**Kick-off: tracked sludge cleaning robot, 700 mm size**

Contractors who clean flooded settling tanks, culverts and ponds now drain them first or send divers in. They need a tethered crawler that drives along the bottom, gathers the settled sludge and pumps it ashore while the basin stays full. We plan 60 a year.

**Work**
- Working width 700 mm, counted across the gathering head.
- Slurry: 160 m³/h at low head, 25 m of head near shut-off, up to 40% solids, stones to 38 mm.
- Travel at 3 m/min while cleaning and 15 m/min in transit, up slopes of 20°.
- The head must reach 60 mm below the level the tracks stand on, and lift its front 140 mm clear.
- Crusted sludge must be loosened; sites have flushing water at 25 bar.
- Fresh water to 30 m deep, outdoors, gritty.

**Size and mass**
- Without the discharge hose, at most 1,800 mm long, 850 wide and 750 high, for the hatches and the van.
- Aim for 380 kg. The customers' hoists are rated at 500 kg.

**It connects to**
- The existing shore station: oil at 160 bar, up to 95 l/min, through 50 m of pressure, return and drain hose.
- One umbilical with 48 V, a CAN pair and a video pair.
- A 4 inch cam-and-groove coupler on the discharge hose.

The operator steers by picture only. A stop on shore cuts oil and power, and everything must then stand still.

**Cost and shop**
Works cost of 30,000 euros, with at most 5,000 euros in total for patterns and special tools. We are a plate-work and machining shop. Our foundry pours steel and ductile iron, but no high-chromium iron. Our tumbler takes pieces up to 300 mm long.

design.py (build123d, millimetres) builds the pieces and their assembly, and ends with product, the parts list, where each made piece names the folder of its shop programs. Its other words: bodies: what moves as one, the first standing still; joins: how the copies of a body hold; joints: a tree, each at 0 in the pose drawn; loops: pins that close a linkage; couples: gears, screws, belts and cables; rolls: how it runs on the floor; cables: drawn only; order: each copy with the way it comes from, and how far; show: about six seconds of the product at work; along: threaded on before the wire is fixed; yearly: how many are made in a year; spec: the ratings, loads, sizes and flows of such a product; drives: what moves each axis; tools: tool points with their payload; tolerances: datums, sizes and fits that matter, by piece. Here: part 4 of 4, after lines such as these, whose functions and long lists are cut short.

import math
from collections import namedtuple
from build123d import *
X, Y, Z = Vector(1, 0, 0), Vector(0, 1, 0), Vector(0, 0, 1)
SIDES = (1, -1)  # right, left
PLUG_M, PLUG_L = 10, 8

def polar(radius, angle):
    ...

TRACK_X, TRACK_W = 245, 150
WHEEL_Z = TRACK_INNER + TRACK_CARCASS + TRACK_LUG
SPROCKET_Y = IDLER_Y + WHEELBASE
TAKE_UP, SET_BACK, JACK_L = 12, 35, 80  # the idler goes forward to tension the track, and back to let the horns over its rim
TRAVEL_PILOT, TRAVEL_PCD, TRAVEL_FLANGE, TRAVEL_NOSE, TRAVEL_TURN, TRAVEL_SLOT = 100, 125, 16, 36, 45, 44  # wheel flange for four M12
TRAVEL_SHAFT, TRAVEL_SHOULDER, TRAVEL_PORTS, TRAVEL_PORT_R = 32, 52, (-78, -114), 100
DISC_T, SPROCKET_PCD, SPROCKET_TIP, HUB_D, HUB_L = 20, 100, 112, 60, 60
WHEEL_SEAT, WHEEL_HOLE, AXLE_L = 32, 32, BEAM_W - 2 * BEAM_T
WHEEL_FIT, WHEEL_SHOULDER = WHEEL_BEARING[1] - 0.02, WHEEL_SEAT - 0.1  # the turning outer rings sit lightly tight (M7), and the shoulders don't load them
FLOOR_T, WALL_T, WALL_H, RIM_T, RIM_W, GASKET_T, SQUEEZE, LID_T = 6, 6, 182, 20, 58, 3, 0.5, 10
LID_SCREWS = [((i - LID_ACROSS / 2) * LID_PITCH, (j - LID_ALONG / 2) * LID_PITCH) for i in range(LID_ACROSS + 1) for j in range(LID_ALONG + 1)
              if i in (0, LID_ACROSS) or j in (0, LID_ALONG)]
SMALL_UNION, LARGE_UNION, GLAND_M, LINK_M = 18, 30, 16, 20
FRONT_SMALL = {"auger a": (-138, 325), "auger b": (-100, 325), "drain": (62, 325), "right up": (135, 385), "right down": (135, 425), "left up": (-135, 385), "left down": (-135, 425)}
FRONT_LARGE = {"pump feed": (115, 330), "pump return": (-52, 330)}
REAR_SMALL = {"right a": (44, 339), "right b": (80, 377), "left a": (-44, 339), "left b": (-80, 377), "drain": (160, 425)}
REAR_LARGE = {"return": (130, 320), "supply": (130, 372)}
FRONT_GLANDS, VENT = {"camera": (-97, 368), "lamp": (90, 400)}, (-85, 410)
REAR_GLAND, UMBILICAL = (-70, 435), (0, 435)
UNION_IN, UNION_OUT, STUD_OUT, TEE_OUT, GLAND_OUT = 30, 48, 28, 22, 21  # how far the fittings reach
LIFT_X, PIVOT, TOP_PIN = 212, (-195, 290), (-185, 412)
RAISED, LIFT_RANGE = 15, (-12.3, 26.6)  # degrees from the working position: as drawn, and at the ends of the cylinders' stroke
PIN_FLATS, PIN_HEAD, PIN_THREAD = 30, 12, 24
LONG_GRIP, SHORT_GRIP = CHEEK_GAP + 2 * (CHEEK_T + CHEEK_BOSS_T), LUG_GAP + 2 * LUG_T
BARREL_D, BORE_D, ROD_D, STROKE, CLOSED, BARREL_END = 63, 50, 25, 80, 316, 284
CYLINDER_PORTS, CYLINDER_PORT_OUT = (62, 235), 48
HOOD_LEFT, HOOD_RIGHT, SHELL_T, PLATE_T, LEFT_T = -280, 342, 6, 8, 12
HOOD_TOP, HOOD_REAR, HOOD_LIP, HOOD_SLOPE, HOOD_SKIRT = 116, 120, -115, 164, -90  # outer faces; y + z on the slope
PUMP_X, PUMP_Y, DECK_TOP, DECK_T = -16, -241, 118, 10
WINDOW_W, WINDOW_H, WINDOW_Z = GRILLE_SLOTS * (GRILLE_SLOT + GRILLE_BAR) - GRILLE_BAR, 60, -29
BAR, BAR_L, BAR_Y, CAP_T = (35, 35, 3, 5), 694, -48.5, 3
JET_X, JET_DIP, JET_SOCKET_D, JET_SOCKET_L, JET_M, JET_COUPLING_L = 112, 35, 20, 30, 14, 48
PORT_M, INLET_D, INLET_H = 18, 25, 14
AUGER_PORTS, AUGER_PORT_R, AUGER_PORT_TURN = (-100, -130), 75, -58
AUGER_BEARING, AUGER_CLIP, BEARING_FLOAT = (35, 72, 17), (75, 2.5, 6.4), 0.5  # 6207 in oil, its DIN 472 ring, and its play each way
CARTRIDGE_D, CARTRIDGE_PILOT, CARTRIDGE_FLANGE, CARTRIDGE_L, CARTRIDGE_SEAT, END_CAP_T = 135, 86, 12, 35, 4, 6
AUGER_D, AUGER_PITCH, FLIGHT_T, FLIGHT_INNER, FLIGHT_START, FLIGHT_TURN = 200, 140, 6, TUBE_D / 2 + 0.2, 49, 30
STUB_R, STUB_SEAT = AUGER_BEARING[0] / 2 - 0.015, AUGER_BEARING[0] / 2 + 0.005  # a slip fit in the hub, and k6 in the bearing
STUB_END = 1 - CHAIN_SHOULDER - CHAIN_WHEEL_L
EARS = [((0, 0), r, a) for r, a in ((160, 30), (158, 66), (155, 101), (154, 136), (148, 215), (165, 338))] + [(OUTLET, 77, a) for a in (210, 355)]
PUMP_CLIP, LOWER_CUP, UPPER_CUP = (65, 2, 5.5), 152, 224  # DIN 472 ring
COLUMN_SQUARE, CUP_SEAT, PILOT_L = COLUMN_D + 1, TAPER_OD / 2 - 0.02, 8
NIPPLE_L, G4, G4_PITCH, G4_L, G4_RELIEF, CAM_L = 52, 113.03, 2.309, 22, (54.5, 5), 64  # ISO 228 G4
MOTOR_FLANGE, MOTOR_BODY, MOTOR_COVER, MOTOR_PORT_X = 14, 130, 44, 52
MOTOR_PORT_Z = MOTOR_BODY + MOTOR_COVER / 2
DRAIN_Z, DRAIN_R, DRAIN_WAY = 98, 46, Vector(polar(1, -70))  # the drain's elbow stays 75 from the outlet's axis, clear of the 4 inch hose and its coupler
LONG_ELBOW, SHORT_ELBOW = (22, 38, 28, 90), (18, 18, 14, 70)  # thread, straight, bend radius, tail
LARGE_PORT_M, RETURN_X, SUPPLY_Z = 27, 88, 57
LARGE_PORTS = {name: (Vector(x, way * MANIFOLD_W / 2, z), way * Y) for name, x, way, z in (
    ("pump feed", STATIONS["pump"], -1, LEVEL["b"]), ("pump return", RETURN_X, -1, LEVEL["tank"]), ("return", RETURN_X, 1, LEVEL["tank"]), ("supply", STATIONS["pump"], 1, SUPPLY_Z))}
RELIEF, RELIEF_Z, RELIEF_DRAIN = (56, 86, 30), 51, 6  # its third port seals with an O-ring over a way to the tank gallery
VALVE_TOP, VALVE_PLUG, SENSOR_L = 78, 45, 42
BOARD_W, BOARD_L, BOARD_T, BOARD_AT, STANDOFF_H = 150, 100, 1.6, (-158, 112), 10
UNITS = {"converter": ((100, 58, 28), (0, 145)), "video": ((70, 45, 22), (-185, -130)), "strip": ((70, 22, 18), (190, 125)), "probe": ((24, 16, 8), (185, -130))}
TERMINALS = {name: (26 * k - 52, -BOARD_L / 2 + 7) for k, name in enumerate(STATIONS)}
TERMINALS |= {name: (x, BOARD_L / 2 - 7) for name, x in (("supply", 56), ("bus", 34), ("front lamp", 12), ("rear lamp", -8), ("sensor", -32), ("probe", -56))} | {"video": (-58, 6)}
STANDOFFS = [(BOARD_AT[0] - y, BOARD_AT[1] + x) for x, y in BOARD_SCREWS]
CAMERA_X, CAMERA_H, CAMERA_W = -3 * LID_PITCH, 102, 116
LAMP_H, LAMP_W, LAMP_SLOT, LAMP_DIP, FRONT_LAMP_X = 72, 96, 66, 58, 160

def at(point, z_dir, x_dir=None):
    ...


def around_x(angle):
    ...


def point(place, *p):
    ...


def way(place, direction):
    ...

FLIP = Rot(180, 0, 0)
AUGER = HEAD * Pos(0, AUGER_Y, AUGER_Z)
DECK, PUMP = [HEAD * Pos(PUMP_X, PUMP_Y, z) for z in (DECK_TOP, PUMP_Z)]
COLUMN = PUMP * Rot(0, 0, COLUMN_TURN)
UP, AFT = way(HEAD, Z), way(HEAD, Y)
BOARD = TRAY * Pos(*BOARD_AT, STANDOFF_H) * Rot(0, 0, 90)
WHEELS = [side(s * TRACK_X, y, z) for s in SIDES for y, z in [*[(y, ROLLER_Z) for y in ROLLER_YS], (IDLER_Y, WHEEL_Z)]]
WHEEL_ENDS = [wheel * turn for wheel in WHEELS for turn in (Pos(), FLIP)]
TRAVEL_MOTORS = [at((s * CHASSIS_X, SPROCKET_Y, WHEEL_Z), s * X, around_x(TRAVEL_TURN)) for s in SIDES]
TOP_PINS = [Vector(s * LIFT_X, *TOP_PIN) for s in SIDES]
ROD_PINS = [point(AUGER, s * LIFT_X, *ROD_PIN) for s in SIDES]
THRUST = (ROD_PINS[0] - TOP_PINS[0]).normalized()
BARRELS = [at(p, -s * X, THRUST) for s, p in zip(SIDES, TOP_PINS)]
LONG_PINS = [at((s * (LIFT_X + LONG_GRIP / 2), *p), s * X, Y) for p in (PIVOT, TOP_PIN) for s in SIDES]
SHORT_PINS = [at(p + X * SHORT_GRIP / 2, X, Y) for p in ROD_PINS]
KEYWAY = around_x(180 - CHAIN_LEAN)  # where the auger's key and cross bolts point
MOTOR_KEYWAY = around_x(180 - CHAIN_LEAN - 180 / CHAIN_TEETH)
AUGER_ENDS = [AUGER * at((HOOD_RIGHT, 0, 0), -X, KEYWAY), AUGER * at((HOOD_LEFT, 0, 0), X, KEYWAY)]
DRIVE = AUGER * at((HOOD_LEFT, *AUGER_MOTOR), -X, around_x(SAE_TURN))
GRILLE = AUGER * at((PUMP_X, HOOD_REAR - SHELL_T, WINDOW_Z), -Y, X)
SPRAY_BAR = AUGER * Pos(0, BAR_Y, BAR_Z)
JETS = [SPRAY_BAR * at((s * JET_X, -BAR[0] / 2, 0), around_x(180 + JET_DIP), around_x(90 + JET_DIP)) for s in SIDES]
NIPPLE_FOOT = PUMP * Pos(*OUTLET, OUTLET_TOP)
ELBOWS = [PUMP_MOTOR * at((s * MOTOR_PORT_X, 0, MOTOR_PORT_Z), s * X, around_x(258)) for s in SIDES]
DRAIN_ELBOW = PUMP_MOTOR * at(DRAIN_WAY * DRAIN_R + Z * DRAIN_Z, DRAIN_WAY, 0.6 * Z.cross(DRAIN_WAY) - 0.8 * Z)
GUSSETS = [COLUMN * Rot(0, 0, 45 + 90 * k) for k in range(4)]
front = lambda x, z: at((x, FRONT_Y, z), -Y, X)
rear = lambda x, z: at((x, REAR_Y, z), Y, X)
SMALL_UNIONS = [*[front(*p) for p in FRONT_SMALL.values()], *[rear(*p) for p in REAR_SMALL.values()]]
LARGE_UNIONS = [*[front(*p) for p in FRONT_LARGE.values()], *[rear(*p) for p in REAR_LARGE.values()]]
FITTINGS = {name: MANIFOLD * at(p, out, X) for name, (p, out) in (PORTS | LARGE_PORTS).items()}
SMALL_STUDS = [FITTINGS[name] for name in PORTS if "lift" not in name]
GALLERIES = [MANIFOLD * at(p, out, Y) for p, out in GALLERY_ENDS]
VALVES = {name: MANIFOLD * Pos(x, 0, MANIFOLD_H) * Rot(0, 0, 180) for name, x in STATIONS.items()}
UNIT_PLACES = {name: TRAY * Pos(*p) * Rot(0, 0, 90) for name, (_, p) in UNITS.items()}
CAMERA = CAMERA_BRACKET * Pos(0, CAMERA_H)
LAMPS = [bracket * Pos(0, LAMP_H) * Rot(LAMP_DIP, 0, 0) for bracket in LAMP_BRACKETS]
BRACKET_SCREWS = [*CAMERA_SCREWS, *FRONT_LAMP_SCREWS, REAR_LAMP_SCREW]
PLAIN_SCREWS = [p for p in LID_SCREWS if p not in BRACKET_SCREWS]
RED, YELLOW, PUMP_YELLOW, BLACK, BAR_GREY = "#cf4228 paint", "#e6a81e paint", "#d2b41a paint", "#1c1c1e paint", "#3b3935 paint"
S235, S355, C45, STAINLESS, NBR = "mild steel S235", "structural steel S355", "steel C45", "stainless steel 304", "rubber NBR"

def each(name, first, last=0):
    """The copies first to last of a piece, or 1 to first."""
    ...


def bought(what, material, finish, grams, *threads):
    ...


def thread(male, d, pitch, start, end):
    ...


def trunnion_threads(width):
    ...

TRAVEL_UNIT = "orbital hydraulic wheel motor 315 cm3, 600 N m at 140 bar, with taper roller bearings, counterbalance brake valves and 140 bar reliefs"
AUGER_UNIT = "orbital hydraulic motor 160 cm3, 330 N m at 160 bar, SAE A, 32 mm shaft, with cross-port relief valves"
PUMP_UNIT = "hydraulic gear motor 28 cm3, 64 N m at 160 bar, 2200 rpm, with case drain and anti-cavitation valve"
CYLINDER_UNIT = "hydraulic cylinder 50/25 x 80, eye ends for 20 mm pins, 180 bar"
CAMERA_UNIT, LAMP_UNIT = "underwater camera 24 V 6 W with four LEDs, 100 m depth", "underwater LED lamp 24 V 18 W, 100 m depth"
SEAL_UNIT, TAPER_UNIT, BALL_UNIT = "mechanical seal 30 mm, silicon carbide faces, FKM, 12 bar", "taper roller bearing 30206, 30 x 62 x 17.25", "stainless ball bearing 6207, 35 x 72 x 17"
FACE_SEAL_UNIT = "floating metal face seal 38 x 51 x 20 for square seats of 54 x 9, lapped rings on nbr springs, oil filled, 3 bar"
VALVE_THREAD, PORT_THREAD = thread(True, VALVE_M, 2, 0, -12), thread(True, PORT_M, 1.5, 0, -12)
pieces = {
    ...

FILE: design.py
    "Coupling key": bought("parallel key DIN6885 A 6 x 6 x 25", C45, "bright steel", 7),
    "Wheel bearing inner ring": {"bought": "BEARING 6204"}, "Wheel bearing outer ring": {"bought": "BEARING 6204"},
    "Auger bearing inner ring": bought(BALL_UNIT, "stainless steel 440C", "ground steel", 100), "Auger bearing outer ring": bought(BALL_UNIT, "stainless steel 440C", "ground steel", 190),
    "Pump bearing inner ring": bought(TAPER_UNIT, "bearing steel 100Cr6 ring and rollers, pressed steel cage", "ground steel", 154), "Pump bearing outer ring": bought(TAPER_UNIT, "bearing steel 100Cr6", "ground steel", 76),
    **{f"Face seal {half} half": bought(FACE_SEAL_UNIT, "chilled cast iron", "dark grey", 45) for half in ("turning", "standing")},
    "Seal circlip": bought("shaft circlip DIN 471 30 x 1.5, groove 28.6 x 1.6", "spring steel", "blackened steel", 3),
    "Auger circlip": bought("bore circlip DIN 472 72 x 2.5, groove 75 x 2.65", "spring steel", "blackened steel", 20),
    "Pump circlip": bought("bore circlip DIN 472 62 x 2, groove 65 x 2.15", "spring steel", "blackened steel", 12),
    "Volute O-ring": {"bought": "ORING 95.2x3", "material": NBR}, "Column O-ring": {"bought": "ORING 65.2x3", "material": NBR},
    "Motor O-ring": {"bought": "ORING 79x2", "material": NBR}, "Cartridge O-ring": {"bought": "ORING 90x3", "material": NBR},
    "Axle O-ring": {"bought": "ORING 20x1.5", "material": NBR}, "Stub O-ring": {"bought": "ORING 31.5x2", "material": NBR},
    "Mechanical seal seat": bought(SEAL_UNIT, "silicon carbide", "dark grey", 25), "Mechanical seal head": bought(SEAL_UNIT, STAINLESS, "stainless steel", 66),
    "Mechanical seal cup": bought(SEAL_UNIT, "rubber FKM", "black rubber", 4), "Mechanical seal bellows": bought(SEAL_UNIT, "rubber FKM", "black rubber", 7),
    "Pivot bush": bought("wrapped composite bush 20 x 23 x 20", "mild steel strip with sintered bronze and PTFE lining", "tin-plated steel", 15),
    "Rubber track": bought("rubber track 150 x 72 x 31 with steel cores and cords", "rubber NR", "black rubber", 13000),
    "Travel motor": bought(TRAVEL_UNIT, "cast iron", BLACK, 10000), "Travel motor shaft": bought(TRAVEL_UNIT, "steel", "steel", 1000, thread(False, 12, 1.75, TRAVEL_SHOULDER + HUB_L - 2, TRAVEL_SHOULDER + HUB_L - 28)),
    "Auger motor": bought(AUGER_UNIT, "cast iron", "#8d9094 paint", 5400), "Auger motor shaft": bought(AUGER_UNIT, "steel", "steel", 400, thread(False, 8, 1.25, -STUB_END, -STUB_END - 20)),
    "Pump motor": bought(PUMP_UNIT, "cast iron", "#8a8578 paint", 7500, thread(False, SHORT_ELBOW[0], 1.5, *[DRAIN_WAY * r + Z * DRAIN_Z for r in (DRAIN_R, DRAIN_R - 16)]),
                         *[thread(False, LONG_ELBOW[0], 1.5, (s * MOTOR_PORT_X, 0, MOTOR_PORT_Z), (s * (MOTOR_PORT_X - 16), 0, MOTOR_PORT_Z)) for s in SIDES]),
    "Pump motor shaft": bought(PUMP_UNIT, "steel", "steel", 300),
    "Cylinder barrel": bought(CYLINDER_UNIT, "steel", BLACK, 3400), "Cylinder rod": bought(CYLINDER_UNIT, "steel, hard chromed", "chrome", 1050),
    "Rod eye": bought(CYLINDER_UNIT, "steel", BLACK, 250),
    "Chain wheel": bought("sprocket 16B-1, 13 teeth, bore 32, keyway 10", C45, "steel", 1620),
    "Drive chain": bought("roller chain 16B-1, simplex, 26 pitches", "steel", "grey steel", 1780),
    "Cam coupling": bought("cam and groove adapter type A, 4 inch, G4", "stainless steel 316", "stainless steel", 1000, thread(False, G4, G4_PITCH, 0, G4_L + 1)),
    "Hose elbow": bought("hose end 90 degrees DN12 with stud M22 x 1.5, 275 bar", "stainless steel 316", "stainless steel", 300, thread(True, LONG_ELBOW[0], 1.5, 0, -12)),
    "Drain elbow": bought("hose end 90 degrees DN10 with stud M18 x 1.5, 330 bar", "stainless steel 316", "stainless steel", 190, PORT_THREAD),
    "Small union": bought("bulkhead union M18 x 1.5 with bonded seal and hose end, 315 bar", "stainless steel 316", "stainless steel", 120, thread(True, SMALL_UNION, 1.5, 0, -UNION_IN)),
    "Large union": bought("bulkhead union M30 x 2 for 22 mm tube, with bonded seal and hose end, 250 bar", "stainless steel 316", "stainless steel", 280, thread(True, LARGE_UNION, 2, 0, -UNION_IN)),
    "Small union nut": bought("bulkhead nut M18 x 1.5", "stainless steel 316", "stainless steel", 12, thread(False, SMALL_UNION, 1.5, 0, 6)),
    "Large union nut": bought("bulkhead nut M30 x 2", "stainless steel 316", "stainless steel", 46, thread(False, LARGE_UNION, 2, 0, 8)),
    "Stud fitting": bought("stud fitting M18 x 1.5 with 24 degree cone for 12 mm tube, 315 bar", "stainless steel 316", "stainless steel", 70, PORT_THREAD),
    "Large stud fitting": bought("stud fitting M27 x 2 with 24 degree cone for 22 mm tube, 250 bar", "stainless steel 316", "stainless steel", 190, thread(True, LARGE_PORT_M, 2, 0, -16)),
    "Tee fitting": bought("swivel tee fitting M18 x 1.5, 315 bar", "stainless steel 316", "stainless steel", 90, PORT_THREAD),
    "Gallery plug": bought("screw plug DIN908 M18x1.5 with sealing ring", "stainless steel 316", "stainless steel", 35, PORT_THREAD),
    "Oil plug": bought("taper screw plug DIN906 M10x1, hexagon socket 5, with thread sealant", "stainless steel 316", "stainless steel", 4, thread(True, PLUG_M, 1, 0, -PLUG_L) | {"taper": "1:16"}),
    **{name: bought("proportional solenoid cartridge valve 4/3, 24 V 26 W, 20 l/min, 250 bar", "steel", "dark grey paint", 900, VALVE_THREAD) for name in ("Travel valve", "Auger valve")},
    "Pump valve": bought("proportional solenoid cartridge flow regulator 2/2, pressure compensated, shut at rest, 24 V 26 W, stop set to 67 l/min, 250 bar", "steel", "dark grey paint", 900, VALVE_THREAD),
    "Lift valve": bought("proportional solenoid cartridge valve 4/3 with load-holding checks, 24 V 26 W, 5 l/min, 250 bar", "steel", "dark grey paint", 900, VALVE_THREAD),
    "Lift relief valve": bought("dual port relief valve to tank with make-up checks, for two banjo bolts, set to 60 bar up and 40 bar down", "steel", "zinc steel", 1050),
    "Banjo bolt": bought("banjo bolt M18 x 1.5 with bonded seals", "steel", "zinc steel", 90, thread(True, PORT_M, 1.5, 4 - RELIEF[2], -12 - RELIEF[2])),
    "Vent valve": bought("enclosure relief valve and vacuum test port M16 x 1.5 with O-ring, opens at 0.5 bar", "stainless steel 316", "blackened steel", 110, thread(True, GLAND_M, 1.5, 0, -12)),
    "Umbilical nut": bought("bulkhead nut M20 x 1.5", "stainless steel 316", "stainless steel", 15, thread(False, LINK_M, 1.5, 0, 6)),
    "Pressure sensor": bought("pressure and temperature sensor 250 bar, 24 V, 0.5 to 4.5 V", STAINLESS, "stainless steel", 110, PORT_THREAD),
    "Cable gland": bought("cable gland M16 x 1.5, cable 5 to 9 mm, IP68 to 10 bar", "stainless steel 316", "stainless steel", 28, thread(True, GLAND_M, 1.5, 0, -WALL_T)),
    "Umbilical socket": bought("subsea bulkhead socket for the 48 V supply, CAN and video, 8 pins, 10 A, M20 x 1.5", "stainless steel 316", "stainless steel", 140, thread(True, LINK_M, 1.5, 0, -14)),
    "Standoff": bought("male-female hexagon standoff M3 x 10 + 6, 5.5 across flats", "brass", "nickel-plated", 2, thread(True, 3, 0.5, 0, -6), thread(False, 3, 0.5, STANDOFF_H, STANDOFF_H - 7)),
    "Converter": bought("DC/DC converter 48 V to 24 V, 360 W, constant current on overload, potted", "aluminium", "aluminium", 380),
    "Video link": bought("twisted-pair video transmitter 24 V 2 W", "aluminium", "black anodised", 90),
    "Terminal strip": bought("terminal strip, 8 ways, 10 A, with fuse", "PA6", "grey plastic", 45),
    "Leak probe": bought("water leak probe, two contacts", "ABS", "blue plastic", 8),
    "Camera": bought(CAMERA_UNIT, "stainless steel 316", "stainless steel", 3000, *trunnion_threads(CAMERA_W)), "Camera window": bought(CAMERA_UNIT, "glass", "#2a2226 plastic", 60),
    "Lamp": bought(LAMP_UNIT, "stainless steel 316", "stainless steel", 750, *trunnion_threads(LAMP_W)), "Lamp lens": bought(LAMP_UNIT, "glass", "#fff8e0 plastic", 30),
    "Jet coupling": bought("quick coupling for jet nozzles, M14 x 1.5", "brass", "brass", 120, thread(True, JET_M, 1.5, 0, -10), thread(True, JET_M, 1.5, JET_COUPLING_L, JET_COUPLING_L + 10)),
    "Jet nozzle": bought("rotary jet nozzle, M14 x 1.5, for flushing water at 25 bar", "acetal (POM)", "black plastic", 150, thread(False, JET_M, 1.5, 0, 12)),
}
for name in ("Long pin", "Short pin"):
    end = 0.3 - (LONG_GRIP if name == "Long pin" else SHORT_GRIP)
    pieces[name]["threads"] = [thread(True, 16, 2, end, end - PIN_THREAD)]
pieces["Outlet nipple"]["threads"] = [thread(True, G4, G4_PITCH, NIPPLE_L - G4_L, NIPPLE_L)]

HANDS = {"right": 1, "left": 2}
WHEEL_NAMES = [f"{hand} {name}" for hand in HANDS for name in ("roller 1", "roller 2", "roller 3", "idler")]
WHEEL_COPIES = [*each("Roller", 3), "Idler hub-1", *each("Roller", 4, 6), "Idler hub-2"]
bodies = {"frame": ["Chassis plate-1"]}
for k, (name, wheel) in enumerate(zip(WHEEL_NAMES, WHEEL_COPIES), 1):
    bodies[name] = [wheel, *each("Wheel bearing outer ring", 2 * k - 1, 2 * k), *each("Face seal turning half", 2 * k - 1, 2 * k), f"Oil plug-{k}"]
for hand, k in HANDS.items():
    bodies[f"{hand} idler"].append(f"Idler disc-{k}")
    bodies[f"{hand} sprocket"] = [f"{name}-{k}" for name in ("Travel motor shaft", "Hub key", "Sprocket hub", "Track sprocket", "Hub washer", "Hub screw, thread lock")] + each("Sprocket screw, thread lock", 6 * k - 5, 6 * k)
    bodies[f"{hand} barrel"], bodies[f"{hand} rod"] = [f"Cylinder barrel-{k}"], [f"Cylinder rod-{k}", f"Rod eye-{k}"]


def copies(counts):
    return [copy for name, count in counts.items() for copy in each(name, count)]


bodies["head"] = ["Stud fitting-7", *each("Pin nut", 5, 6), *each("Face seal standing half", 17, 18), *each("Oil plug", 9, 12)] + copies({
    "Skid shoe": 2, "Chain guide": 2, "Hood": 1, "Left side plate": 1, "End rim": 1, "Hood rib": 1, "Right side plate": 1, "Side plate screw, thread lock": 5, "Lift arm": 2, "Arm boss": 2, "Pivot bush": 4, "Fork lug": 4, "Fork web": 2, "Bar seat": 1, "Case wall": 2,
    "Case post": 8, "Case gasket": 1, "Case cover": 1, "Cover screw, thread lock": 8, "Suction wall": 1, "Suction floor": 1, "Pump deck": 1, "Inlet grille": 1, "Grille screw, thread lock": 4, "Scraper lip": 1, "Clamp strip": 1,
    "Scraper screw, thread lock": 6, "Spray bar": 1, "Bar cap": 2, "Bar tab": 2, "Tab screw": 2, "Tab nut": 2, "Inlet socket": 1, "Jet socket": 2, "Jet coupling": 2, "Jet nozzle": 2, "Short pin": 2, "Bearing cartridge": 2,
    "Auger bearing outer ring": 2, "Auger circlip": 2, "Cartridge O-ring": 3, "Cartridge bolt": 4, "Cartridge screw, thread lock": 4, "Bearing cap": 1, "Cartridge nut": 4, "Auger motor": 1,
    "Auger motor screw, thread lock": 2, "Drive chain": 1, "Wear plate": 1, "Volute gasket": 1, "Volute": 1, "Volute screw, thread lock": len(EARS), "Seal housing": 1, "Volute O-ring": 1, "Column O-ring": 1,
    "Mechanical seal seat": 2, "Bearing column": 1, "Column gusset": 4, "Column screw, thread lock": 8, "Motor O-ring": 1, "Bearing shim": 1, "Pump bearing outer ring": 2, "Pump circlip": 1, "Pump motor": 1,
    "Pump motor screw, thread lock": 4, "Hose elbow": 2, "Drain elbow": 1, "Outlet nipple": 1, "Pump eye": 1, "Mechanical seal cup": 2, "Cam coupling": 1})
bodies["auger"] = copies({"Auger tube": 1, "Auger hub": 2, "Right flight": 4, "Left flight": 3, "Tail stub": 1, "Drive stub": 1, "Cross bolt": 2, "Cross bolt nut": 2, "Auger bearing inner ring": 2,
                          "Stub O-ring": 2, "Chain wheel key": 1, "Chain wheel": 1, "Chain wheel washer": 1, "Chain wheel screw, thread lock": 1}) + each("Face seal turning half", 17, 18)
bodies["auger drive"] = ["Auger motor shaft-1", "Chain wheel key-2", "Chain wheel-2", "Chain wheel washer-2", "Chain wheel screw, thread lock-2"]
bodies["impeller"] = copies({"Impeller": 1, "Impeller key": 1, "Seal washer": 1, "Seal circlip": 1, "Impeller washer": 1, "Impeller screw, thread lock": 1, "Pump shaft": 1, "Pump bearing inner ring": 2, "Mechanical seal head": 2, "Mechanical seal bellows": 2,
                             "Coupling key": 2, "Shaft coupling": 1, "Pump motor shaft": 1})


def welded(to, *others):
    return [[to, other, "weld"] for other in others]


def pressed(to, *others):
    return [[to, other, "press"] for other in others]


# MIG fillet welds; those of the housing and the spray bar are continuous and tight.
joins = [
    *welded("Housing floor-1", "Front wall-1", "Rear wall-1", "Floor rib-1", *each("Housing foot", 2), *each("Tray boss", 4)), *welded("Housing rim-1", "Front wall-1", "Rear wall-1"),
    *welded("Front wall-1", "Rear wall-1", *each("Inner cheek", 2), *each("Outer cheek", 2)), *welded("Rear wall-1", *each("Lifting eye", 2)), *welded("Lid-1", *each("Lid rib", 2)),
    *welded("Hood rib-1", "Hood-1", "Left side plate-1", "End rim-1"), *welded("Hood-1", "Left side plate-1", "End rim-1", "Suction wall-1", "Suction floor-1", "Pump deck-1", *each("Lift arm", 2), *each("Fork lug", 4)),
    *welded("Left side plate-1", *each("Case wall", 2), *each("Case post", 8)), *welded("Case wall-1", "Case wall-2"), *welded("Suction wall-1", "Suction floor-1", "Pump deck-1"),
    *welded("Bar seat-1", *each("Fork lug", 4)), *welded("Spray bar-1", "Inlet socket-1", *each("Bar cap", 2), *each("Bar tab", 2), *each("Jet socket", 2)),
    *welded("Auger tube-1", *each("Auger hub", 2), *each("Right flight", 4), *each("Left flight", 3)), *welded("Bearing column-1", "Pump eye-1", *each("Column gusset", 4)),
    *welded("Volute-1", "Outlet nipple-1"), *welded("Right side plate-1", "Skid shoe-1"), *welded("Left side plate-1", "Skid shoe-2"),
    *welded("Outer cheek-1", *each("Cheek boss", 2)), *welded("Inner cheek-2", *each("Cheek boss", 3, 4)), *welded("Inner cheek-1", *each("Cheek boss", 5, 6)), *welded("Outer cheek-2", *each("Cheek boss", 7, 8)),
    *pressed("Tail stub-1", "Auger bearing inner ring-1"), *pressed("Drive stub-1", "Auger bearing inner ring-2"), ["Pump shaft-1", "Seal circlip-1", "snap"],
    *pressed("Pump shaft-1", *each("Pump bearing inner ring", 2), *each("Mechanical seal bellows", 2)), *pressed("Seal housing-1", "Mechanical seal cup-1"),
    *pressed("Bearing column-1", "Mechanical seal cup-2", *each("Pump bearing outer ring", 2)), ["Bearing column-1", "Pump circlip-1", "snap"],
]
for k in HANDS.values():
    joins += [*welded(f"Chassis plate-{k}", *each("Cross tube", 2), f"Track beam-{k}"), *welded(f"Track beam-{k}", f"Beam bulkhead-{k}"), *welded(f"Idler hub-{k}", f"Idler disc-{k}"),
              *welded(f"Bracket top-{k}", f"Inner cheek-{k}", f"Outer cheek-{k}"), *welded(f"Lift arm-{k}", f"Arm boss-{k}", "Suction floor-1"), *welded(f"Fork web-{k}", *each("Fork lug", 2 * k - 1, 2 * k)),
              *pressed(f"Arm boss-{k}", *each("Pivot bush", 2 * k - 1, 2 * k)), *welded(f"Idler bridge-{k}", *each("Idler leg", 2 * k - 1, 2 * k)),
              *pressed(f"Bearing cartridge-{k}", f"Face seal standing half-{16 + k}"), *pressed(f"Auger hub-{k}", f"Face seal turning half-{16 + k}"), [f"Bearing cartridge-{k}", f"Auger circlip-{k}", "snap"]]
for k, wheel in enumerate(WHEEL_COPIES, 1):
    joins += pressed(wheel, *each("Wheel bearing outer ring", 2 * k - 1, 2 * k), *each("Face seal turning half", 2 * k - 1, 2 * k))
joins += [[f"Seal collar-{k}", f"Face seal standing half-{k}", "press"] for k in range(1, len(WHEEL_ENDS) + 1)]


def hinge(name, on, moves, place, axis=X, **more):
    return {"name": name, "type": "hinge", "on": on, "moves": moves, "at": place, "axis": axis, **more}


EXTENDED = (ROD_PINS[0] - TOP_PINS[0]).length - CLOSED
joints = [
    *[hinge(f"{hand} track", "frame", f"{hand} sprocket", (s * TRACK_X, SPROCKET_Y, WHEEL_Z)) for hand, s in zip(HANDS, SIDES)],
    *[hinge(name, "frame", name, place.position) for name, place in zip(WHEEL_NAMES, WHEELS)],
    hinge("lift", "frame", "head", (0, *PIVOT), -X, range=[angle - RAISED for angle in LIFT_RANGE]),
    *[hinge(f"{hand} barrel", "frame", f"{hand} barrel", pin, range=[-12, 25]) for hand, pin in zip(HANDS, TOP_PINS)],
    *[{"name": f"{hand} rod", "type": "slide", "on": f"{hand} barrel", "moves": f"{hand} rod", "at": pin, "axis": THRUST, "range": [-EXTENDED, STROKE - EXTENDED]} for hand, pin in zip(HANDS, ROD_PINS)],
    hinge("auger drive", "head", "auger drive", DRIVE.position),
    hinge("auger", "head", "auger", AUGER.position),
    hinge("impeller", "head", "impeller", PUMP.position, -UP),
]


def put(names, direction, travel):
    return {"put": [names] if isinstance(names, str) else names, "from": direction, "travel": travel}


def steer(names, *path):
    return {"put": names, "path": list(path)}


def group(name, first, *steps):
    return {"group": name, "steps": [{"put": [first]}, *steps]}


def face_seal(n):
    return [f"Face seal turning half-{n}", f"Face seal standing half-{n}"]


def wheel_group(k, wheel):
    ends = list(zip((2 * k - 1, 2 * k), (X, -X)))
    bearing = lambda n: [f"Wheel bearing outer ring-{n}", f"Wheel bearing inner ring-{n}"]
    disc = [put(f"Idler disc-{k // 4}", X, 80)] if "Idler" in wheel else []
    return group(f"wheel {k}", wheel, *disc, put(bearing(2 * k), -X, 30), put(f"Axle-{k}", X, 150), put(bearing(2 * k - 1), X, 40),
                 *[put(names, out, 35) for n, out in ends for names in (f"Seal sleeve-{n}", face_seal(n), f"Axle O-ring-{n}", f"Seal collar-{n}")], put(f"Oil plug-{k}", Z, 20))


def undercarriage(k, out):
    one = lambda *names: [f"{name}-{k}" for name in names]
    return [
        *[put(f"@wheel {n}", -Z, 120) for n in range(4 * k - 3, 4 * k)], put(each("Axle screw, thread lock", 4 * k - 3, 4 * k - 1), -out, 40),
        group(f"jack {k}", f"Jack screw-{k}", put(one("Jack nut"), Y, JACK_L)), put(f"@jack {k}", -Y, 40),
        group(f"fork {k}", f"Idler bridge-{k}", put(f"Idler leg-{2 * k - 1}", X, 20), put(f"Idler leg-{2 * k}", -X, 20)), put(f"@fork {k}", out, 180),
        put(f"@wheel {4 * k}", -Y, 150), put(f"Axle screw, thread lock-{4 * k}", -out, 40),
        steer(one("Travel motor", "Travel motor shaft"), -out * (TRAVEL_NOSE + 2), around_x(TRAVEL_TURN) * 200)]


def track_drive(k, out):
    one = lambda *names: [f"{name}-{k}" for name in names]
    return [
        put(each("Travel motor screw, thread lock", 4 * k - 3, 4 * k), out, 50), *[steer([f"Travel motor nut-{n}"], -out * 24, up * 200) for n, up in zip((2 * k - 1, 2 * k), (Z, -Z))],
        put(one("Hub key"), Z, 20), put(one("Sprocket hub"), out, 70), put(one("Track sprocket"), out, 50), put(each("Sprocket screw, thread lock", 6 * k - 5, 6 * k), out, 40),
        put(one("Hub washer"), out, 20), put(one("Hub screw, thread lock"), out, 40),
        {"put": one("Rubber track"), "in_place": "wound"},  # an endless track, levered on with the idler set back
        put(one("Track guard"), out, 30), put(each("Axle screw, thread lock", 4 * k + 5, 4 * k + 8) + each("Guard screw, thread lock", 2 * k - 1, 2 * k), out, 40)]

def along(name, places, sign=1, travel=40, first=1):
    """A step for each copy, which comes in along its own axis."""
    return [put(f"{name}-{k}", way(place, Z) * sign, travel) for k, place in enumerate(places, first)]


JET_WAY = way(JETS[0], Z)
order = [
    {"put": ["Chassis plate-1"]}, put(each("Cross tube", 2), -X, 30), put("Chassis plate-2", -X, 30),
    *[put(f"{name}-{k}", s * X, 180) for name in ("Track beam", "Beam bulkhead") for k, s in zip((1, 2), SIDES)],
    *[wheel_group(k, wheel) for k, wheel in enumerate(WHEEL_COPIES, 1)], *undercarriage(1, X), *undercarriage(2, -X),
    put("Motor tie-1", Y, 100), put("Motor tie-2", -Z, 120), *track_drive(1, X), *track_drive(2, -X),
    group("housing", "Housing floor-1", put([*each("Housing foot", 2), "Floor rib-1"], -Z, 30), put(each("Tray boss", 4), Z, 30), put("Front wall-1", Z, 200), put("Rear wall-1", Z, 200), put("Housing rim-1", Z, 30),
          put(each("Inner cheek", 2), -Y, 30), put(each("Bracket top", 2), -Y, 200), put(each("Outer cheek", 2), -Y, 200), put(each("Cheek boss", 4), X, 20), put(each("Cheek boss", 5, 8), -X, 20), put(each("Lifting eye", 2), Y, 30)),
    put("@housing", Z, 80), put(each("Foot shim", 2), -Y, 140), put(each("Foot shim", 3, 4), Y, 140),
    *[put(each(name, k, k + 3), s * X, 180) for name in ("Foot washer", "Foot screw, thread lock") for k, s in zip((1, 5), SIDES)],
    group("tray", "Tray-1", put("Manifold-1", Z, 30), put(each("Manifold screw", 4), -Z, 30), put([*each("Travel valve", 2), "Auger valve-1", "Pump valve-1", "Lift valve-1"], Z, 100),
          *along("Stud fitting", SMALL_STUDS), *along("Large stud fitting", [FITTINGS[name] for name in LARGE_PORTS]), put("Lift relief valve-1", Y, 20), put(each("Banjo bolt", 2), Y, 50),
          put(each("Tee fitting", 2), -Y, 40), *along("Gallery plug", GALLERIES[:3]), put("Pressure sensor-1", -X, 40),
          put([*each("Standoff", len(STANDOFFS)), "Converter-1", "Video link-1", "Terminal strip-1", "Leak probe-1"], Z, 30), put("Valve board-1", Z, 30), put(each("Board screw", len(STANDOFFS)) + each("Unit screw", 8), Z, 30)),
    put("@tray", Z, 220), put(each("Tray screw", 4), Z, 30),
    *[step for size, places in (("Small", SMALL_UNIONS), ("Large", LARGE_UNIONS)) for k, p in enumerate(places, 1)
      for step in (put(f"{size} union-{k}", way(p, Z), 40), steer([f"{size} union nut-{k}"], way(p, -Z) * 58, Z * 220))],
    put([*each("Cable gland", 2), "Vent valve-1"], -Y, 30), put(["Cable gland-3", "Umbilical socket-1"], Y, 30), steer(["Umbilical nut-1"], Y * -75, Z * 100),

    group("auger", "Auger tube-1", put("Auger hub-1", X, 70), put("Auger hub-2", -X, 70),
          *[put(f"Right flight-{k + 1}", way(AUGER_ENDS[0] * Rot(0, 0, FLIGHT_TURN + 180 * k), Y), 120) for k in range(4)],
          *[put(f"Left flight-{k + 1}", way(AUGER_ENDS[1] * Rot(0, 0, -FLIGHT_TURN - 180 * k), -Y), 120) for k in range(3)], put(face_seal(17), X, 20), put(face_seal(18), -X, 20)),
    *[group(f"cartridge {k}", f"Bearing cartridge-{k}", put(f"Cartridge O-ring-{k}", s * X, 20)) for k, s in zip((1, 2), SIDES)],
    *[group(f"stub {k}", stub, put([f"Auger bearing outer ring-{k}", f"Auger bearing inner ring-{k}"], -s * X, 100), put(f"Stub O-ring-{k}", -s * X, 50))
      for k, s, stub in zip((1, 2), SIDES, ("Tail stub-1", "Drive stub-1"))],
    group("right side", "Right side plate-1", put("Skid shoe-1", -UP, 30), put("@cartridge 1", -X, 40), put(each("Cartridge bolt", 4), -X, 50)),
    group("spray bar", "Spray bar-1", put("Bar cap-1", X, 20), put("Bar cap-2", -X, 20), put(each("Bar tab", 2), AFT, 20), put("Inlet socket-1", UP, 20), put(each("Jet socket", 2), JET_WAY, 30),
          put(each("Jet coupling", 2), JET_WAY, 30), put(each("Jet nozzle", 2), JET_WAY, 30), put("Stud fitting-7", UP, 30)),
    group("shaft", "Pump shaft-1", put("Pump bearing inner ring-1", -UP, 150), put("Pump bearing inner ring-2", UP, 70), put("Coupling key-1", X, 20)),
    group("seal housing", "Seal housing-1", put(["Mechanical seal seat-1", "Mechanical seal cup-1"], -UP, 40), put("Volute O-ring-1", -UP, 40), put("Oil plug-9", way(COLUMN, Y), 20)),
    group("volute", "Volute-1", put("Outlet nipple-1", UP, 20)),
    group("pump motor", "Pump motor-1", put("Pump motor shaft-1", -UP, 60), put("Coupling key-2", X, 20)),
    group("pump", "Bearing column-1", *[put(f"Column gusset-{k}", way(p, X), 40) for k, p in enumerate(GUSSETS, 1)], put("Pump eye-1", way(COLUMN, X), 30),
          put(["Mechanical seal seat-2", "Mechanical seal cup-2"], -UP, 30), put("Column O-ring-1", -UP, 20),
          put("Pump bearing outer ring-1", UP, 170), put("@shaft", UP, 290), put("Pump bearing outer ring-2", UP, 110), put("Bearing shim-1", UP, 90), put("Pump circlip-1", UP, 90), put("Motor O-ring-1", UP, 20),
          put(["Mechanical seal head-2", "Mechanical seal bellows-2"], -UP, 110), put("Seal washer-1", -UP, 90), put("Seal circlip-1", -UP, 90), put("@seal housing", -UP, 120),
          put(["Mechanical seal head-1", "Mechanical seal bellows-1"], -UP, 70), put("@volute", -UP, 120), put(each("Column screw, thread lock", 8), UP, 60),
          put("Impeller key-1", X, 20), put("Impeller-1", -UP, 90), put("Impeller washer-1", -UP, 50), put("Impeller screw, thread lock-1", -UP, 70), put("Oil plug-10", way(COLUMN, -X), 20),
          put("Shaft coupling-1", UP, 90), put("@pump motor", UP, 60), put(each("Pump motor screw, thread lock", 4), UP, 200), *along("Hose elbow", ELBOWS), *along("Drain elbow", [DRAIN_ELBOW]),
          put("Cam coupling-1", UP, 40)),
    *[group(f"arm {k}", f"Lift arm-{k}", put(f"Arm boss-{k}", X, 50)) for k in (1, 2)],
    group("left side", "Left side plate-1", put(each("Case post", 8), -X, 30), put("Case wall-1", -X, 70), put("Case wall-2", -X, 70), put("Skid shoe-2", -UP, 30)),
    group("head", "Hood-1", put("End rim-1", X, 30), put("Hood rib-1", -AFT, 70), put("Suction wall-1", AFT, 30), put("Suction floor-1", AFT, 30), put("Pump deck-1", AFT, 30), put("@arm 1", AFT, 60), put("@arm 2", AFT, 60),
          put(each("Fork lug", 4), UP, 30), put(each("Fork web", 2), -AFT, 120), put("Bar seat-1", -AFT, 90), put("@left side", -X, 30),
          put(["Pivot bush-1", "Pivot bush-3"], X, 30), put(["Pivot bush-2", "Pivot bush-4"], -X, 30),
          put("Inlet grille-1", -AFT, 260), put(each("Grille screw, thread lock", 4), -AFT, 30), put("Scraper lip-1", -UP, 50), put("Clamp strip-1", -UP, 50), put(each("Scraper screw, thread lock", 6), AFT, 30),
          put("@cartridge 2", X, 40), steer(each("Cartridge screw, thread lock", 4), X * 60, AFT * -220), steer(["@auger"], X * 12, (AFT + UP) * -210),
          put("@right side", X, 60), put(each("Side plate screw, thread lock", 5), X, 30), put("@stub 1", X, 120), put("@stub 2", -X, 170), put("Auger circlip-1", X, 20), put("Auger circlip-2", -X, 70),
          put(each("Cross bolt", 2), way(AUGER, KEYWAY), 110), put(each("Cross bolt nut", 2), -way(AUGER, KEYWAY), 30),
          group("cap", "Bearing cap-1", put("Cartridge O-ring-3", -X, 10)), put("@cap", X, 30), put([*each("Cartridge nut", 4), "Oil plug-11"], X, 30),
          steer(["Auger motor-1", "Auger motor shaft-1"], X * 8, (AFT + UP) * 14, X * 46, UP * 200), steer(each("Auger motor screw, thread lock", 2), X * 31, (AFT + UP) * 110),
          put("Chain wheel key-1", way(AUGER, KEYWAY), 20), put("Chain wheel key-2", way(AUGER, MOTOR_KEYWAY), 20), put(each("Chain wheel", 2), -X, 70), put(each("Chain wheel washer", 2), -X, 30),
          put(each("Chain wheel screw, thread lock", 2), -X, 40), {"put": ["Drive chain-1"], "in_place": "wound"},  # laid round its wheels and closed by its link
          put(each("Chain guide", 2), -X, 60), put("Case gasket-1", -X, 20), put("Case cover-1", -X, 20), put([*each("Cover screw, thread lock", 8), "Oil plug-12"], -X, 30),
          put("Wear plate-1", UP, 30), put("Volute gasket-1", UP, 30), put("@pump", UP, 140), put(each("Volute screw, thread lock", len(EARS)), UP, 40),
          put("@spray bar", UP, 90), put(each("Tab screw", 2), UP, 30), steer(each("Tab nut", 2), UP * -16, AFT * -130)),
    put("@head", -Y, 300), *along("Long pin", LONG_PINS[:2], travel=110), *[steer([f"Pin nut-{k}"], way(p, -Z) * PIN_THREAD, Y * 80, Z * 400) for k, p in enumerate(LONG_PINS[:2], 1)],
    *[put([f"Cylinder barrel-{k}", f"Cylinder rod-{k}", f"Rod eye-{k}"], Z, 80) for k in (1, 2)],
    *along("Long pin", LONG_PINS[2:], travel=110, first=3), put(each("Short pin", 2), X, 80),
    *[steer([f"Pin nut-{k}"], way(p, -Z) * PIN_THREAD, Y * 70 * (k < 5) + Z * 50, Z * 250) for k, p in enumerate(LONG_PINS[2:] + SHORT_PINS, 3)],
    group("lid", "Lid-1", put(each("Lid rib", 2), -Z, 30)), put("Lid gasket-1", Z, 20), put("@lid", Z, 40), put(["Camera bracket-1", *each("Lamp bracket", 2)], Z, 20),
    put(each("Lid washer", len(LID_SCREWS)), Z, 20), put(each("Lid screw", len(PLAIN_SCREWS)) + each("Bracket screw", len(BRACKET_SCREWS)), Z, 40),
    put(["Camera-1", "Camera window-1"], Z, 100), *[put([f"Lamp-{k}", f"Lamp lens-{k}"], Z, 90) for k in (1, 2)],
    *[put(f"Tilt screw-{2 * k + n}", way(p, s * X), 20) for k, p in enumerate((CAMERA, *LAMPS)) for n, s in zip((1, 2), SIDES)],
]


def line(d, finish, start, corners, end, handover=0):
    """A hose or cable between two (body, place, reach) ends, with round bends at its corners; the first handover bends move with the start."""
    (a, first, out), (b, last, back) = start, end
    path = [point(first, 0, 0, out), *map(Vector, corners), point(last, 0, 0, back)]
    through = [[a, path[0], way(first, Z)]]
    for k, (p, q, r) in enumerate(zip(path, path[1:], path[2:])):
        u, v = (q - p).normalized(), (r - q).normalized()
        lead = 3.4 * d * math.tan(math.radians(u.get_angle(v)) / 2)
        through += [[a if k < handover else b, q + w * reach, w] for w, reach in ((u, -lead), (v, lead)) if lead > d / 2 and min((q + w * reach - e).length for e in (through[-1][1], path[-1])) > d]
    return {"d": d, "finish": finish, "through": [*through, [b, path[-1], -way(last, Z)]]}


def hose(d, start, corners, end, handover=0):
    return line(d, "black rubber", start, corners, end, handover)


def outside(place):
    return "frame", place, UNION_OUT


def inside(place, reach=UNION_IN):
    return "frame", place * FLIP, reach


def radial(place, z, angle=0):
    return place * at((0, 0, z), (*polar(1, angle), 0))


def elbow_end(place, size):
    return "head", radial(place, size[1] + size[2]), size[3]


def ahead(end, distance):
    return point(end[1], 0, 0, end[2] + distance)


def terminal(name):
    return "frame", BOARD * Pos(*TERMINALS[name]), BOARD_T


def unit_top(name, along=0):
    return "frame", UNIT_PLACES[name] * Pos(along, 0), UNITS[name][0][2]


def wire(start, end, level, finish="grey plastic", d=5, via=()):
    """A lead in the housing, which runs at one level between its ends."""
    corners = [[Vector(p.X, p.Y, level)] if way(e[1], Z).Z > 0.9 else [p] + [Vector(p.X, p.Y, level)] * (abs(p.Z - level) > 36) for e in (start, end) for p in [ahead(e, 22)]]
    return line(d, finish, start, corners[0] + [(*p, level) for p in via] + corners[1][::-1], end)


FEED, RETURN = [elbow_end(p, LONG_ELBOW) for p in ELBOWS]
DRAIN = elbow_end(DRAIN_ELBOW, SHORT_ELBOW)
stud_end = lambda name: ("frame", FITTINGS[name], STUD_OUT)
gland_in = lambda place: inside(place, WALL_T)

# Oil: the 30 kW shore station holds 160 bar, at up to 95 l/min, on the rear unions "supply", "return" and "drain". By tubes and unions, the manifold's proportional valves meter
#   the two travel motors (7 l/min each, 3 while it pumps), the auger motor (17 l/min) and the lift cylinders in parallel (4 l/min). The fifth valve ramps the pump motor up and holds it
#   to 67 l/min (2200 rpm) whatever its load: 94 l/min in all, and 137 bar at that motor after the hoses, ports and valve.
#   The lift's relief valve spills each line to tank and refills the other, which limits each cylinder to 8.8 kN of pull and 7.9 kN of push.
#   Flushing water reaches the spray bar by a hose from shore, which isn't drawn.
# 48 V, 5 A: umbilical socket, fused terminal strip, converter. The shore's stop buttons cut this rail and the oil pump, and every valve springs shut.
# 24 V, 15 A: converter to the valve board's 10 A fuse. The board switches nine coils (1.1 A each, five at once) and two lamps (0.75 A, each on a 2 A fuse), and feeds the pressure sensor
#   and, by a 1 A fuse, the video link, which feeds the camera.
# 5 V, 0.1 A: on the board, for its controller, the CAN transceiver and the leak probe. CAN and video pairs run from the strip to the board and the video link.
cables = [
    hose(22, FEED, [(105, -195, 470), (160, -340, 455), (125, -335, 290), (95, -185, 290)], outside(front(*FRONT_LARGE["pump feed"])), 2),
    hose(22, RETURN, [(-115, -285, 475), (-90, -325, 395), (-115, -225, 295), (-60, -130, 325)], outside(front(*FRONT_LARGE["pump return"])), 2),
    hose(19, DRAIN, [(100, -225, 445), (85, -240, 335), (60, -180, 295)], outside(front(*FRONT_SMALL["drain"])), 1),
    # The auger motor's hoses hang in a slack bow, inboard of the lift's pivot
    *[hose(17, ("head", radial(DRIVE, z, AUGER_PORT_TURN), AUGER_PORT_R), [(x, -335, 310), (x + 30, -235, 250)], outside(front(*FRONT_SMALL[name])), 2)
      for z, name, x in zip(AUGER_PORTS, ("auger a", "auger b"), (-160, -135))],
    *[hose(12, (f"{hand} barrel", barrel * Pos(x, 0), CYLINDER_PORT_OUT), [point(barrel, x, 0, CYLINDER_PORT_OUT + 48), (s * 118, -160, FRONT_SMALL[f"{hand} {move}"][1])], outside(front(*FRONT_SMALL[f"{hand} {move}"])), 1)
      for hand, s, barrel in zip(HANDS, SIDES, BARRELS) for x, move in zip(CYLINDER_PORTS, ("down", "up"))],
    *[hose(17, outside(rear(x, z)), [(x, 740, z), (x, 790, 270)], ("frame", radial(motor, port), TRAVEL_PORT_R))
      for hand, motor in zip(HANDS, TRAVEL_MOTORS) for port, level in zip(TRAVEL_PORTS, "ba") for x, z in [REAR_SMALL[f"{hand} {level}"]]],
    *[line(12, "steel", stud_end(name), [], inside(front(*FRONT_SMALL[name]))) for name in ("auger a", "auger b")],
    *[line(12, "steel", stud_end(name), [], inside(rear(*REAR_SMALL[name]))) for name in ("left a", "left b", "right a", "right b")],
    *[line(22, "steel", stud_end(name), [(RETURN_X, 115, 325), (-50, 65, 330)] * (name == "pump return"), inside(wall(*place))) for wall, unions in ((front, FRONT_LARGE), (rear, REAR_LARGE)) for name, place in unions.items()],
    *[line(12, "steel", end, [ahead(end, 44), *[(s * 78, 90, 385)] * (move == "up")], inside(front(*FRONT_SMALL[f"{hand} {move}"]))) for hand, s, angle in zip(HANDS, SIDES, (0, 180)) for level, move in zip("ab", ("up", "down"))
      for end in [("frame", radial(FITTINGS[f"lift {level}"], STUD_OUT - 8, angle), TEE_OUT)]],
    line(12, "steel", inside(front(*FRONT_SMALL["drain"])), [(60, 40, 325), (105, 80, 470), (185, 460, 375)], inside(rear(*REAR_SMALL["drain"]))),
    wire(inside(rear(*UMBILICAL), 14), unit_top("strip", 20), UMBILICAL[1], "black rubber"),
    wire(unit_top("strip"), unit_top("converter", 25), 420, "red plastic"),
    wire(unit_top("converter"), terminal("supply"), 420, "red plastic"),
    wire(terminal("video"), unit_top("video", 25), 425, "red plastic"),
    wire(unit_top("strip", -15), terminal("bus"), 440),
    wire(unit_top("strip", -28), unit_top("video", 10), 412, via=[(-190, 360)]),
    *[wire(("frame", radial(place, VALVE_PLUG, 270), 31), terminal(name), 445, "black plastic") for name, place in VALVES.items()],
    wire(("frame", GALLERIES[3], SENSOR_L), terminal("sensor"), 400),
    wire(unit_top("probe"), terminal("probe"), 440, via=[(-195, 190)]),
    wire(gland_in(front(*FRONT_GLANDS["camera"])), unit_top("video", -20), 400, "#3f6fa8 plastic", 6),
    wire(gland_in(front(*FRONT_GLANDS["lamp"])), terminal("front lamp"), 446, "black rubber", via=[(-215, 130)]),
    wire(gland_in(rear(*REAR_GLAND)), terminal("rear lamp"), 435, "black rubber"),
    line(6, "#3f6fa8 plastic", ("frame", radial(CAMERA, 45, 270), 60), [(CAMERA_X, -55, 500), (-168, -66, 450), (-112, -112, 430), (-97, -100, 368)], ("frame", front(*FRONT_GLANDS["camera"]), GLAND_OUT)),
    line(5, "black rubber", ("frame", radial(LAMPS[0], -15, 270), 46), [point(LAMPS[0], 0, -66, -15), (FRONT_LAMP_X + 5, 62, 509), (FRONT_LAMP_X + 5, -62, 509), (140, -64, 455), (90, -90, 445), (90, -90, 400)],
         ("frame", front(*FRONT_GLANDS["lamp"]), GLAND_OUT)),
    line(5, "black rubber", ("frame", radial(LAMPS[1], -15, 270), 46), [point(LAMPS[1], 0, -70, -15), (-170, 630, 500), (-70, 640, 470), (-70, 640, 435)], ("frame", rear(*REAR_GLAND), GLAND_OUT)),
]


def round_fit(d, *heights, size="H7"):
    return {"general": "ISO 2768-mK", "features": [{"at": [0, 0, z], "d": d, "size": size, "ra": 1.6} for z in heights]}


product = {
    "name": "Tracked sludge cleaning robot",
    "yearly": 60,
    "pieces": pieces,
    "bodies": bodies,
    "joins": joins,
    "joints": joints,
    "loops": [{"between": [f"{hand} rod", "head"], "at": pin, "axis": X} for hand, pin in zip(HANDS, ROD_PINS)],
    "couples": [
        {"follows": "auger", "drive": "auger drive", "between": each("Chain wheel", 2), "belt": "Drive chain-1"},
        *[{"follows": f"{hand} {name}", "drive": f"{hand} track", "between": [wheel, f"Track sprocket-{k}"], "belt": f"Rubber track-{k}"} for hand, k in HANDS.items()
          for name, wheel in zip(("roller 1", "roller 2", "roller 3", "idler"), (*each("Roller", 3 * k - 2, 3 * k), f"Idler disc-{k}"))],
    ],
    "rolls": {"along": -Y, "wheels": [[f"{hand} track", f"Track sprocket-{k}"] for hand, k in HANDS.items()]},
    "drives": [
        # Each "brake" is a valve that shuts the oil in, and the lift's figures are those of both cylinders together
        *[{"joint": f"{hand} track", "by": [f"Travel motor-{k}", f"Travel motor shaft-{k}"], "rated": 450, "peak": 600, "speed": 139, "brake": True} for hand, k in HANDS.items()],
        {"joint": "lift", "by": ["Cylinder barrel-1", "Cylinder rod-1"], "rated": 1700, "peak": 2100, "speed": 9, "brake": True},
        {"joint": "auger drive", "by": ["Auger motor-1", "Auger motor shaft-1"], "rated": 280, "peak": 330, "speed": 600},
        {"joint": "impeller", "by": ["Pump motor-1", "Pump motor shaft-1"], "rated": 55, "peak": 64, "speed": 13200},
    ],
    "tools": [{"on": "Hood-1", "at": point(AUGER, PUMP_X, HOOD_REAR - SHELL_T, WINDOW_Z - 40), "payload_kg": 20}],
    "cables": cables,
    "order": order,
    "show": [
        {"move": {"lift": -RAISED, "auger drive": 360, "impeller": 720}, "seconds": 1.5},
        {"light": True, "seconds": 0.3},
        {"move": {"roll": 600, "auger drive": 1800, "impeller": 3600}, "seconds": 3, "steady": True},
        {"move": {"lift": LIFT_RANGE[1] - RAISED - 1}, "seconds": 1.5},
    ],
    "tolerances": {
        **{name: round_fit(WHEEL_FIT, WHEEL_SEAT + 7, -WHEEL_SEAT - 7) for name in ("Roller", "Idler hub")},
        "Bearing column": round_fit(2 * CUP_SEAT, LOWER_CUP + 7),
        "Bearing cartridge": round_fit(AUGER_BEARING[1], CARTRIDGE_SEAT + 8),
        **{name: round_fit(2 * STUB_SEAT, CARTRIDGE_SEAT + 8, size="js6") for name in ("Drive stub", "Tail stub")},
    },
    "spec": {
        "size": [700, 1600, 650], "grams": 380000, "depth_m": 30, "ip": 68, "volts": 48, "use": "wet, outdoor",
        "flows": [
            {"of": "water", "bar": 2.5, "in": point(GRILLE, 0, 0, -SHELL_T - 5), "out": point(NIPPLE_FOOT, 0, 0, NIPPLE_L + 20), "bore": 38},
            {"of": "water", "bar": 25, "in": point(SPRAY_BAR, 0, 0, BAR[1] / 2 + INLET_H + 10), "out": point(JETS[0], 0, 0, JET_SOCKET_L + JET_COUPLING_L + 78)},
        ],
        "loads": [
            *[{"on": eye, "newtons": 2000, "way": Z} for eye in (*each("Lifting eye", 2), *each("Outer cheek", 2))],
            *[{"joint": f"{hand} track", "newton_metres": 600} for hand in HANDS], {"joint": "auger", "newton_metres": 330}, {"joint": "impeller", "newton_metres": 64}, {"in": "Volute-1", "bar": 2.5}, {"in": "Manifold-1", "bar": 160},
        ],
    },
}
